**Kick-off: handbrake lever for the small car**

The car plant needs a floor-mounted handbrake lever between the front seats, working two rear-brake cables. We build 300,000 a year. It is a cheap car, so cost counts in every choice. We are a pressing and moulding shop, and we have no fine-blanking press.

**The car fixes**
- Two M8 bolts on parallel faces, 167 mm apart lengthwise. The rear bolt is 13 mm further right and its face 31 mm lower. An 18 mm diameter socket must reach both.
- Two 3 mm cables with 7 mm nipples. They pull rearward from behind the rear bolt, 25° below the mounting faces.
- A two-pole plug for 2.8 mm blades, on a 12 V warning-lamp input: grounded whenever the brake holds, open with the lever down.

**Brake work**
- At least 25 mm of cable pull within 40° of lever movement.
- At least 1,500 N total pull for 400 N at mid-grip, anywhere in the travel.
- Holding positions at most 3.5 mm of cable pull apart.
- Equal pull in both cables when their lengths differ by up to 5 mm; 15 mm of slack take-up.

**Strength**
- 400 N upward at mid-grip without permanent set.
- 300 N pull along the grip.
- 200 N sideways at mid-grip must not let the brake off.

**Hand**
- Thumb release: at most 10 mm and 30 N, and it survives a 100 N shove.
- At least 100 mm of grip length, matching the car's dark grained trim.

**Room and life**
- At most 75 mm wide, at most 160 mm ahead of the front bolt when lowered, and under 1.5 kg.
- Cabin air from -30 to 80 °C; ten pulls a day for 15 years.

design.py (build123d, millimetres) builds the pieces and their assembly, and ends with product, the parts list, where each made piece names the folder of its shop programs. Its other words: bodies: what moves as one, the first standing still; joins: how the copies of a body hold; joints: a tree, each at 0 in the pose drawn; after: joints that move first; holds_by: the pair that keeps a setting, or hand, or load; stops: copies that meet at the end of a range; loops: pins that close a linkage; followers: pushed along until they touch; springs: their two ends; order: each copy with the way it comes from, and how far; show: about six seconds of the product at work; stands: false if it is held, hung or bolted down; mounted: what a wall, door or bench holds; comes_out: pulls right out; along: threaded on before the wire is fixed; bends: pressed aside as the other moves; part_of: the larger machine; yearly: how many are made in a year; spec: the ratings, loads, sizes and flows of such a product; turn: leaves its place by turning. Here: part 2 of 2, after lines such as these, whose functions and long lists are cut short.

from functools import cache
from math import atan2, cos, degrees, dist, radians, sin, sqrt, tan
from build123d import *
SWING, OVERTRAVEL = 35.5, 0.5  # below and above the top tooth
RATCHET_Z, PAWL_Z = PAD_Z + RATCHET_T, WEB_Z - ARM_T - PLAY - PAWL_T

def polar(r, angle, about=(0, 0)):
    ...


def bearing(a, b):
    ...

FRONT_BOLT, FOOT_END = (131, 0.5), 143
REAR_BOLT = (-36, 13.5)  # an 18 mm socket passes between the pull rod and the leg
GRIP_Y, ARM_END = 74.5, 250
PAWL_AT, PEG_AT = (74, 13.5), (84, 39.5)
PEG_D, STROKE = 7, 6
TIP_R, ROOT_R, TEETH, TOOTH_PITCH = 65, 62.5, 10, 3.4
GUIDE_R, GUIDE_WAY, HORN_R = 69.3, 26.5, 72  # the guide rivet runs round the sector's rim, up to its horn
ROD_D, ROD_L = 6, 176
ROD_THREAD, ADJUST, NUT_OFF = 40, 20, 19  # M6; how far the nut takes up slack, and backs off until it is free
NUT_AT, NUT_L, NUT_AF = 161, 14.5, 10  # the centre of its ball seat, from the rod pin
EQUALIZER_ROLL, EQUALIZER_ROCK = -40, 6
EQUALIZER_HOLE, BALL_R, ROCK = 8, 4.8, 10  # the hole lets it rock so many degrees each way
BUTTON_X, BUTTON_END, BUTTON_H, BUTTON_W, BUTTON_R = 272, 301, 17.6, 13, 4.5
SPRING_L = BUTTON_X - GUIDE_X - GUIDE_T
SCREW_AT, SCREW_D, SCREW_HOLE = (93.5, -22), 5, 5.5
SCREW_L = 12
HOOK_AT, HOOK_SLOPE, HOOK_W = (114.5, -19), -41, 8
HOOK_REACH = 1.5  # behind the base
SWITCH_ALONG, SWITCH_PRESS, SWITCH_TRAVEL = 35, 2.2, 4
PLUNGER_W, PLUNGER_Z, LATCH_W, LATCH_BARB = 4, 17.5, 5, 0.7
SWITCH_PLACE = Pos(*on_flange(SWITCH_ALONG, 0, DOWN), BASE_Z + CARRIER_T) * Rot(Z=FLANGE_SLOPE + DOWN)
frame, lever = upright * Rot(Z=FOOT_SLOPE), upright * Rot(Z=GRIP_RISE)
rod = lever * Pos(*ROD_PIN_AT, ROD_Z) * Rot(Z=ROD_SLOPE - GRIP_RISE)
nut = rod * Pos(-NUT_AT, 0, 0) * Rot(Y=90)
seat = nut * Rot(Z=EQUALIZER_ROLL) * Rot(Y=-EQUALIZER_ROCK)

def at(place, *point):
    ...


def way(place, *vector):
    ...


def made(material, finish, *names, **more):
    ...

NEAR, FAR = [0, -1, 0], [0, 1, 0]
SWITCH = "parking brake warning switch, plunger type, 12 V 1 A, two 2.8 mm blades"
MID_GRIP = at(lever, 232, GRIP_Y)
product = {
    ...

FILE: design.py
    "pieces": {
        **made("structural steel S355", "zinc steel", "Base bracket", "Side bracket", "Arm", "Pivot sleeve"),
        **made("cold-heading steel C10C", "zinc steel", "Hub"),
        **made("steel C45", "zinc steel", "Equalizer"),
        **made("steel C45", "blackened steel", "Sector", "Pawl"),
        **made("cold-heading steel C10C", "zinc steel", "Sector rivet", "Foot rivet", set=True),
        **made("bolt steel 23MnB4", "zinc steel", "Pivot rivet", "Pawl rivet", "Guide rivet", "Rod pin", set=True),
        **made("bolt steel 23MnB4", "blackened steel", "Pull rod",
               threads=[{"male": True, "d": ROD_D, "pitch": 1, "from": [-ROD_L, 0, 0], "to": [ROD_THREAD - ROD_L, 0, 0]}]),
        **made("spring steel", "blackened steel", "Button spring"),
        **made("acetal (POM)", "white plastic", "Rod guide"),
        **made("PA6-GF30", "black plastic", "Switch carrier", "Release rod"),
        **made("rubber CR", "black rubber", "Buffer"),  # it sits stretched, beside greased pivots
        **made("PP", "#45484c plastic", "Shroud", "Grip"),
        **made("ABS", "chrome", "Button"),
        "Bush": {"bought": "ISO 3547 flanged plain bush 10 x 12 x 9, PTFE-lined steel", "material": "steel", "finish": "zinc steel", "grams": 3.5},
        "Adjusting nut": {"bought": "self-locking long nut M6 with ball seat", "material": "steel", "finish": "zinc steel",
                          "threads": [{"male": False, "d": ROD_D, "pitch": 1, "from": [0, 0, 3.5], "to": [0, 0, -NUT_L]}]},
        "Carrier screw": {"bought": "ISO 14583 six-lobed pan head screw M5x12", "material": "steel", "finish": "blackened steel",
                          "threads": [{"male": True, "d": SCREW_D, "pitch": 0.8, "from": [0, 0, 0], "to": [0, 0, -SCREW_L]}]},
        "Grip screw": {"bought": "ISO4762 M5x8", "material": "steel", "finish": "black zinc flake"},  # with a locking patch
        "Spacer sleeve": {"bought": "steel spacer sleeve for M5, 7 x 5.3 x 2.5", "material": "steel", "finish": "zinc steel", "grams": 0.3},
        "Lock nut": {"bought": "ISO7040 M5"},
        "Switch": {"bought": SWITCH, "material": "PA6", "finish": "black plastic", "grams": 4},
        "Switch plunger": {"bought": SWITCH, "material": "acetal (POM)", "finish": "black plastic", "grams": 0.3}},
    "bodies": {
        "frame": ["Base bracket-1"],
        "lever": ["Arm-1", "Hub-1", "Bush-1", "Bush-2", "Pawl rivet-1", "Guide rivet-1", "Rod pin-1", "Buffer-1", "Rod guide-1", "Button spring-1",
                  "Shroud-1", "Grip-1", "Spacer sleeve-1", "Grip screw-1"],
        "pawl": ["Pawl-1"], "button": ["Release rod-1", "Button-1"], "rod": ["Pull rod-1"], "nut": ["Adjusting nut-1"],
        "equalizer": ["Equalizer-1"], "plunger": ["Switch plunger-1"]},
    "joins": [
        ["Foot rivet-1", "Side bracket-1", "stake"],  # the floor bolts clamp both pairs of feet as well
        ["Hub-1", "Arm-1", "weld"],  # a 2.5 mm fillet weld all round; its bead isn't drawn
        ["Sector rivet-1", "Base bracket-1", "stake"], ["Sector rivet-2", "Base bracket-1", "stake"], ["Pivot rivet-1", "Base bracket-1", "stake"],
        ["Pawl rivet-1", "Arm-1", "stake"], ["Guide rivet-1", "Arm-1", "stake"], ["Rod pin-1", "Arm-1", "stake"],
        ["Bush-1", "Hub-1", "press"], ["Bush-2", "Hub-1", "press"], ["Buffer-1", "Rod pin-1", "press"],
        ["Grip-1", "Arm-1", "press"],  # its ribs steady it, and the grip screw keeps it on
        ["Switch-1", "Switch carrier-1", "snap"], ["Shroud-1", "Arm-1", "snap"], ["Button-1", "Release rod-1", "snap"]],
    "joints": [
        # Only lowering needs the pawl lifted first: going up, the teeth lift it
        {"name": "lift", "type": "hinge", "on": "frame", "moves": "lever", "at": at(lever, 0, 0), "axis": NEAR, "range": [-SWING, OVERTRAVEL],
         "after": {"pawl": 12}, "holds_by": ["Pawl-1", "Sector-1"]},
        # The button works at every height, once the hand has taken the load off the pawl
        {"name": "button", "type": "slide", "on": "lever", "moves": "button", "at": at(lever, BUTTON_X, GRIP_Y), "axis": way(lever, -1, 0), "range": [0, STROKE],
         "after": {"lift": 0}},
        {"name": "pawl", "type": "hinge", "on": "lever", "moves": "pawl", "at": at(lever, *PAWL_AT, RATCHET_Z), "axis": NEAR},
        {"name": "rod", "type": "hinge", "on": "lever", "moves": "rod", "at": at(rod, 0, 0), "axis": NEAR, "range": [-25, 30]},
        # Its locking thread keeps the setting; it tightens until the rod's thread runs out.
        {"name": "adjust", "type": "screw", "on": "rod", "moves": "nut", "at": at(nut, 0, 0), "axis": way(rod, 1, 0), "pitch": 1,
         "range": [-360 * NUT_OFF, 360 * ADJUST], "comes_out": True},
        # On the nut's ball it can also lean and spin; without cables it slides along the whole rod
        {"name": "rock", "type": "turn-slide", "on": "rod", "moves": "equalizer", "at": at(seat, 0, 0), "axis": way(rod, 1, 0), "about": way(seat, 0, 1),
         "range": {"slide": [-NUT_OFF - 4, ADJUST + 1], "turn": [EQUALIZER_ROCK - ROCK, EQUALIZER_ROCK + ROCK]}, "comes_out": True, "holds_by": "load"},
        {"name": "plunger", "type": "slide", "on": "frame", "moves": "plunger", "at": at(frame * SWITCH_PLACE, 0, 0, PLUNGER_Z),
         "axis": way(frame * SWITCH_PLACE, 0, -1), "range": [0, SWITCH_TRAVEL]}],
    "loops": [{"between": ["pawl", "button"], "type": "slot", "at": at(lever, *PEG_AT, RATCHET_Z - 2), "axis": NEAR,
               "along": way(lever, *polar(1, bearing(PAWL_AT, PEG_AT)))}],
    "followers": [{"joint": "plunger", "between": ["Switch plunger-1", "Arm-1"], "toward": -1},
                  {"joint": "rock.slide", "between": ["Equalizer-1", "Adjusting nut-1"], "toward": -1},
                  {"joint": "rod", "between": ["Pull rod-1", "Side bracket-1"], "toward": 1}],
    "stops": [{"joint": "lift", "at": OVERTRAVEL, "between": ["Guide rivet-1", "Sector-1"]}, {"joint": "lift", "at": -SWING, "between": ["Arm-1", "Side bracket-1"]},
              {"joint": "button", "at": 0, "between": ["Pawl-1", "Sector-1"]}, {"joint": "button", "at": STROKE, "between": ["Release rod-1", "Arm-1"]}],
    "bends": [["Buffer-1", "Side bracket-1"]],  # it cushions the overtravel, before the sector's horn stops the guide rivet
    "springs": [{"copy": "Button spring-1", "from": ["lever", at(lever, BUTTON_X - SPRING_L, GRIP_Y)], "to": ["button", at(lever, BUTTON_X, GRIP_Y)]}],
    "order": [
        {"put": ["Base bracket-1"]},
        {"put": ["Sector-1"], "from": NEAR, "travel": 60},
        {"put": ["Sector rivet-1", "Sector rivet-2"], "from": NEAR, "travel": 60},
        {"put": ["Switch carrier-1"], "path": [way(frame, *polar(HOOK_REACH + 0.3, HOOK_SLOPE + 90)), [0, -60, 0]]},
        {"put": ["Switch-1", "Switch plunger-1"], "from": FAR, "travel": 40},
        {"put": ["Carrier screw-1"], "from": NEAR, "travel": 60},
        {"put": ["Lock nut-1"], "from": FAR, "travel": 30},
        {"group": "arm", "steps": [
            {"put": ["Arm-1"]},
            {"put": ["Hub-1"], "from": FAR, "travel": 30},
            {"put": ["Bush-1"], "from": FAR, "travel": 30},
            {"put": ["Bush-2"], "from": NEAR, "travel": 30},
            {"put": ["Pivot sleeve-1"], "from": NEAR, "travel": 30},
            {"put": ["Release rod-1"], "from": NEAR, "travel": 30},
            {"put": ["Pawl-1"], "path": [way(lever, *polar(10, bearing(PEG_AT, PAWL_AT))), [0, 30, 0]]},
            {"put": ["Pawl rivet-1", "Guide rivet-1"], "from": FAR, "travel": 30},
            {"put": ["Pull rod-1"], "from": NEAR, "travel": 30},
            {"group": "pin", "steps": [{"put": ["Rod pin-1"]}, {"put": ["Buffer-1"], "from": FAR, "travel": 30}]},
            {"put": ["@pin"], "from": NEAR, "travel": 30}]},
        {"put": ["@arm"], "path": [way(lever, *polar(14, GUIDE_WAY)), [0, -60, 0]]},
        {"put": ["Side bracket-1"], "path": [way(frame, 1.2, 0), [0, -60, 0]]},
        {"put": ["Pivot rivet-1"], "from": NEAR, "travel": 60},
        {"put": ["Foot rivet-1"], "from": way(frame, 0, -1), "travel": 30},
        {"put": ["Shroud-1"], "turn": {"at": at(lever, 174, 15), "axis": NEAR, "angle": -12}, "path": [way(lever, 80, 0), way(lever, 45, 4), way(lever, *polar(240, 25))]},
        {"put": ["Rod guide-1"], "from": way(lever, 1, 0), "travel": 45},
        {"put": ["Grip-1"], "from": way(lever, 1, 0), "travel": 130},
        {"put": ["Spacer sleeve-1"], "from": way(lever, 0, -1), "travel": 30},
        {"put": ["Grip screw-1"], "from": way(lever, 0, -1), "travel": 30},
        {"put": ["Button spring-1"], "from": way(lever, 1, 0), "travel": 50},
        {"put": ["Button-1"], "from": way(lever, 1, 0), "travel": 30},
        {"put": ["Equalizer-1"], "from": way(rod, -1, 0), "travel": 40},
        {"put": ["Adjusting nut-1"], "from": way(rod, -1, 0), "travel": 30}],
    "show": [{"move": {"lift": lift, "button": button}, "seconds": seconds} for lift, button, seconds in [
        (0, STROKE, 0.5), (-SWING, STROKE, 1.4), (-SWING, 0, 0.5),
        *[click for k in range(1 - TEETH, 1) for click in ((k * TOOTH_PITCH, 4.4, 0.22), (k * TOOTH_PITCH, 0, 0.08))]]],
    "stands": False, "mounted": ["Base bracket-1", "Side bracket-1"], "part_of": "car",
    "spec": {"work": [{"drive": "button", "by": "finger", "out": "pawl", "travel": 12}],
             "loads": [{"on": "Grip-1", "newtons": 400, "way": way(lever, 0, 1), "at": MID_GRIP},
                       {"on": "Grip-1", "newtons": 300, "way": way(lever, 1, 0), "at": MID_GRIP},
                       {"on": "Equalizer-1", "newtons": 2200, "way": way(rod, -1, 0)},
                       {"on": "Button-1", "newtons": 100, "way": way(lever, -1, 0)}],
             "mates": [["Base bracket-1", f"holes {dist(FRONT_BOLT, REAR_BOLT):.1f}"]]}}
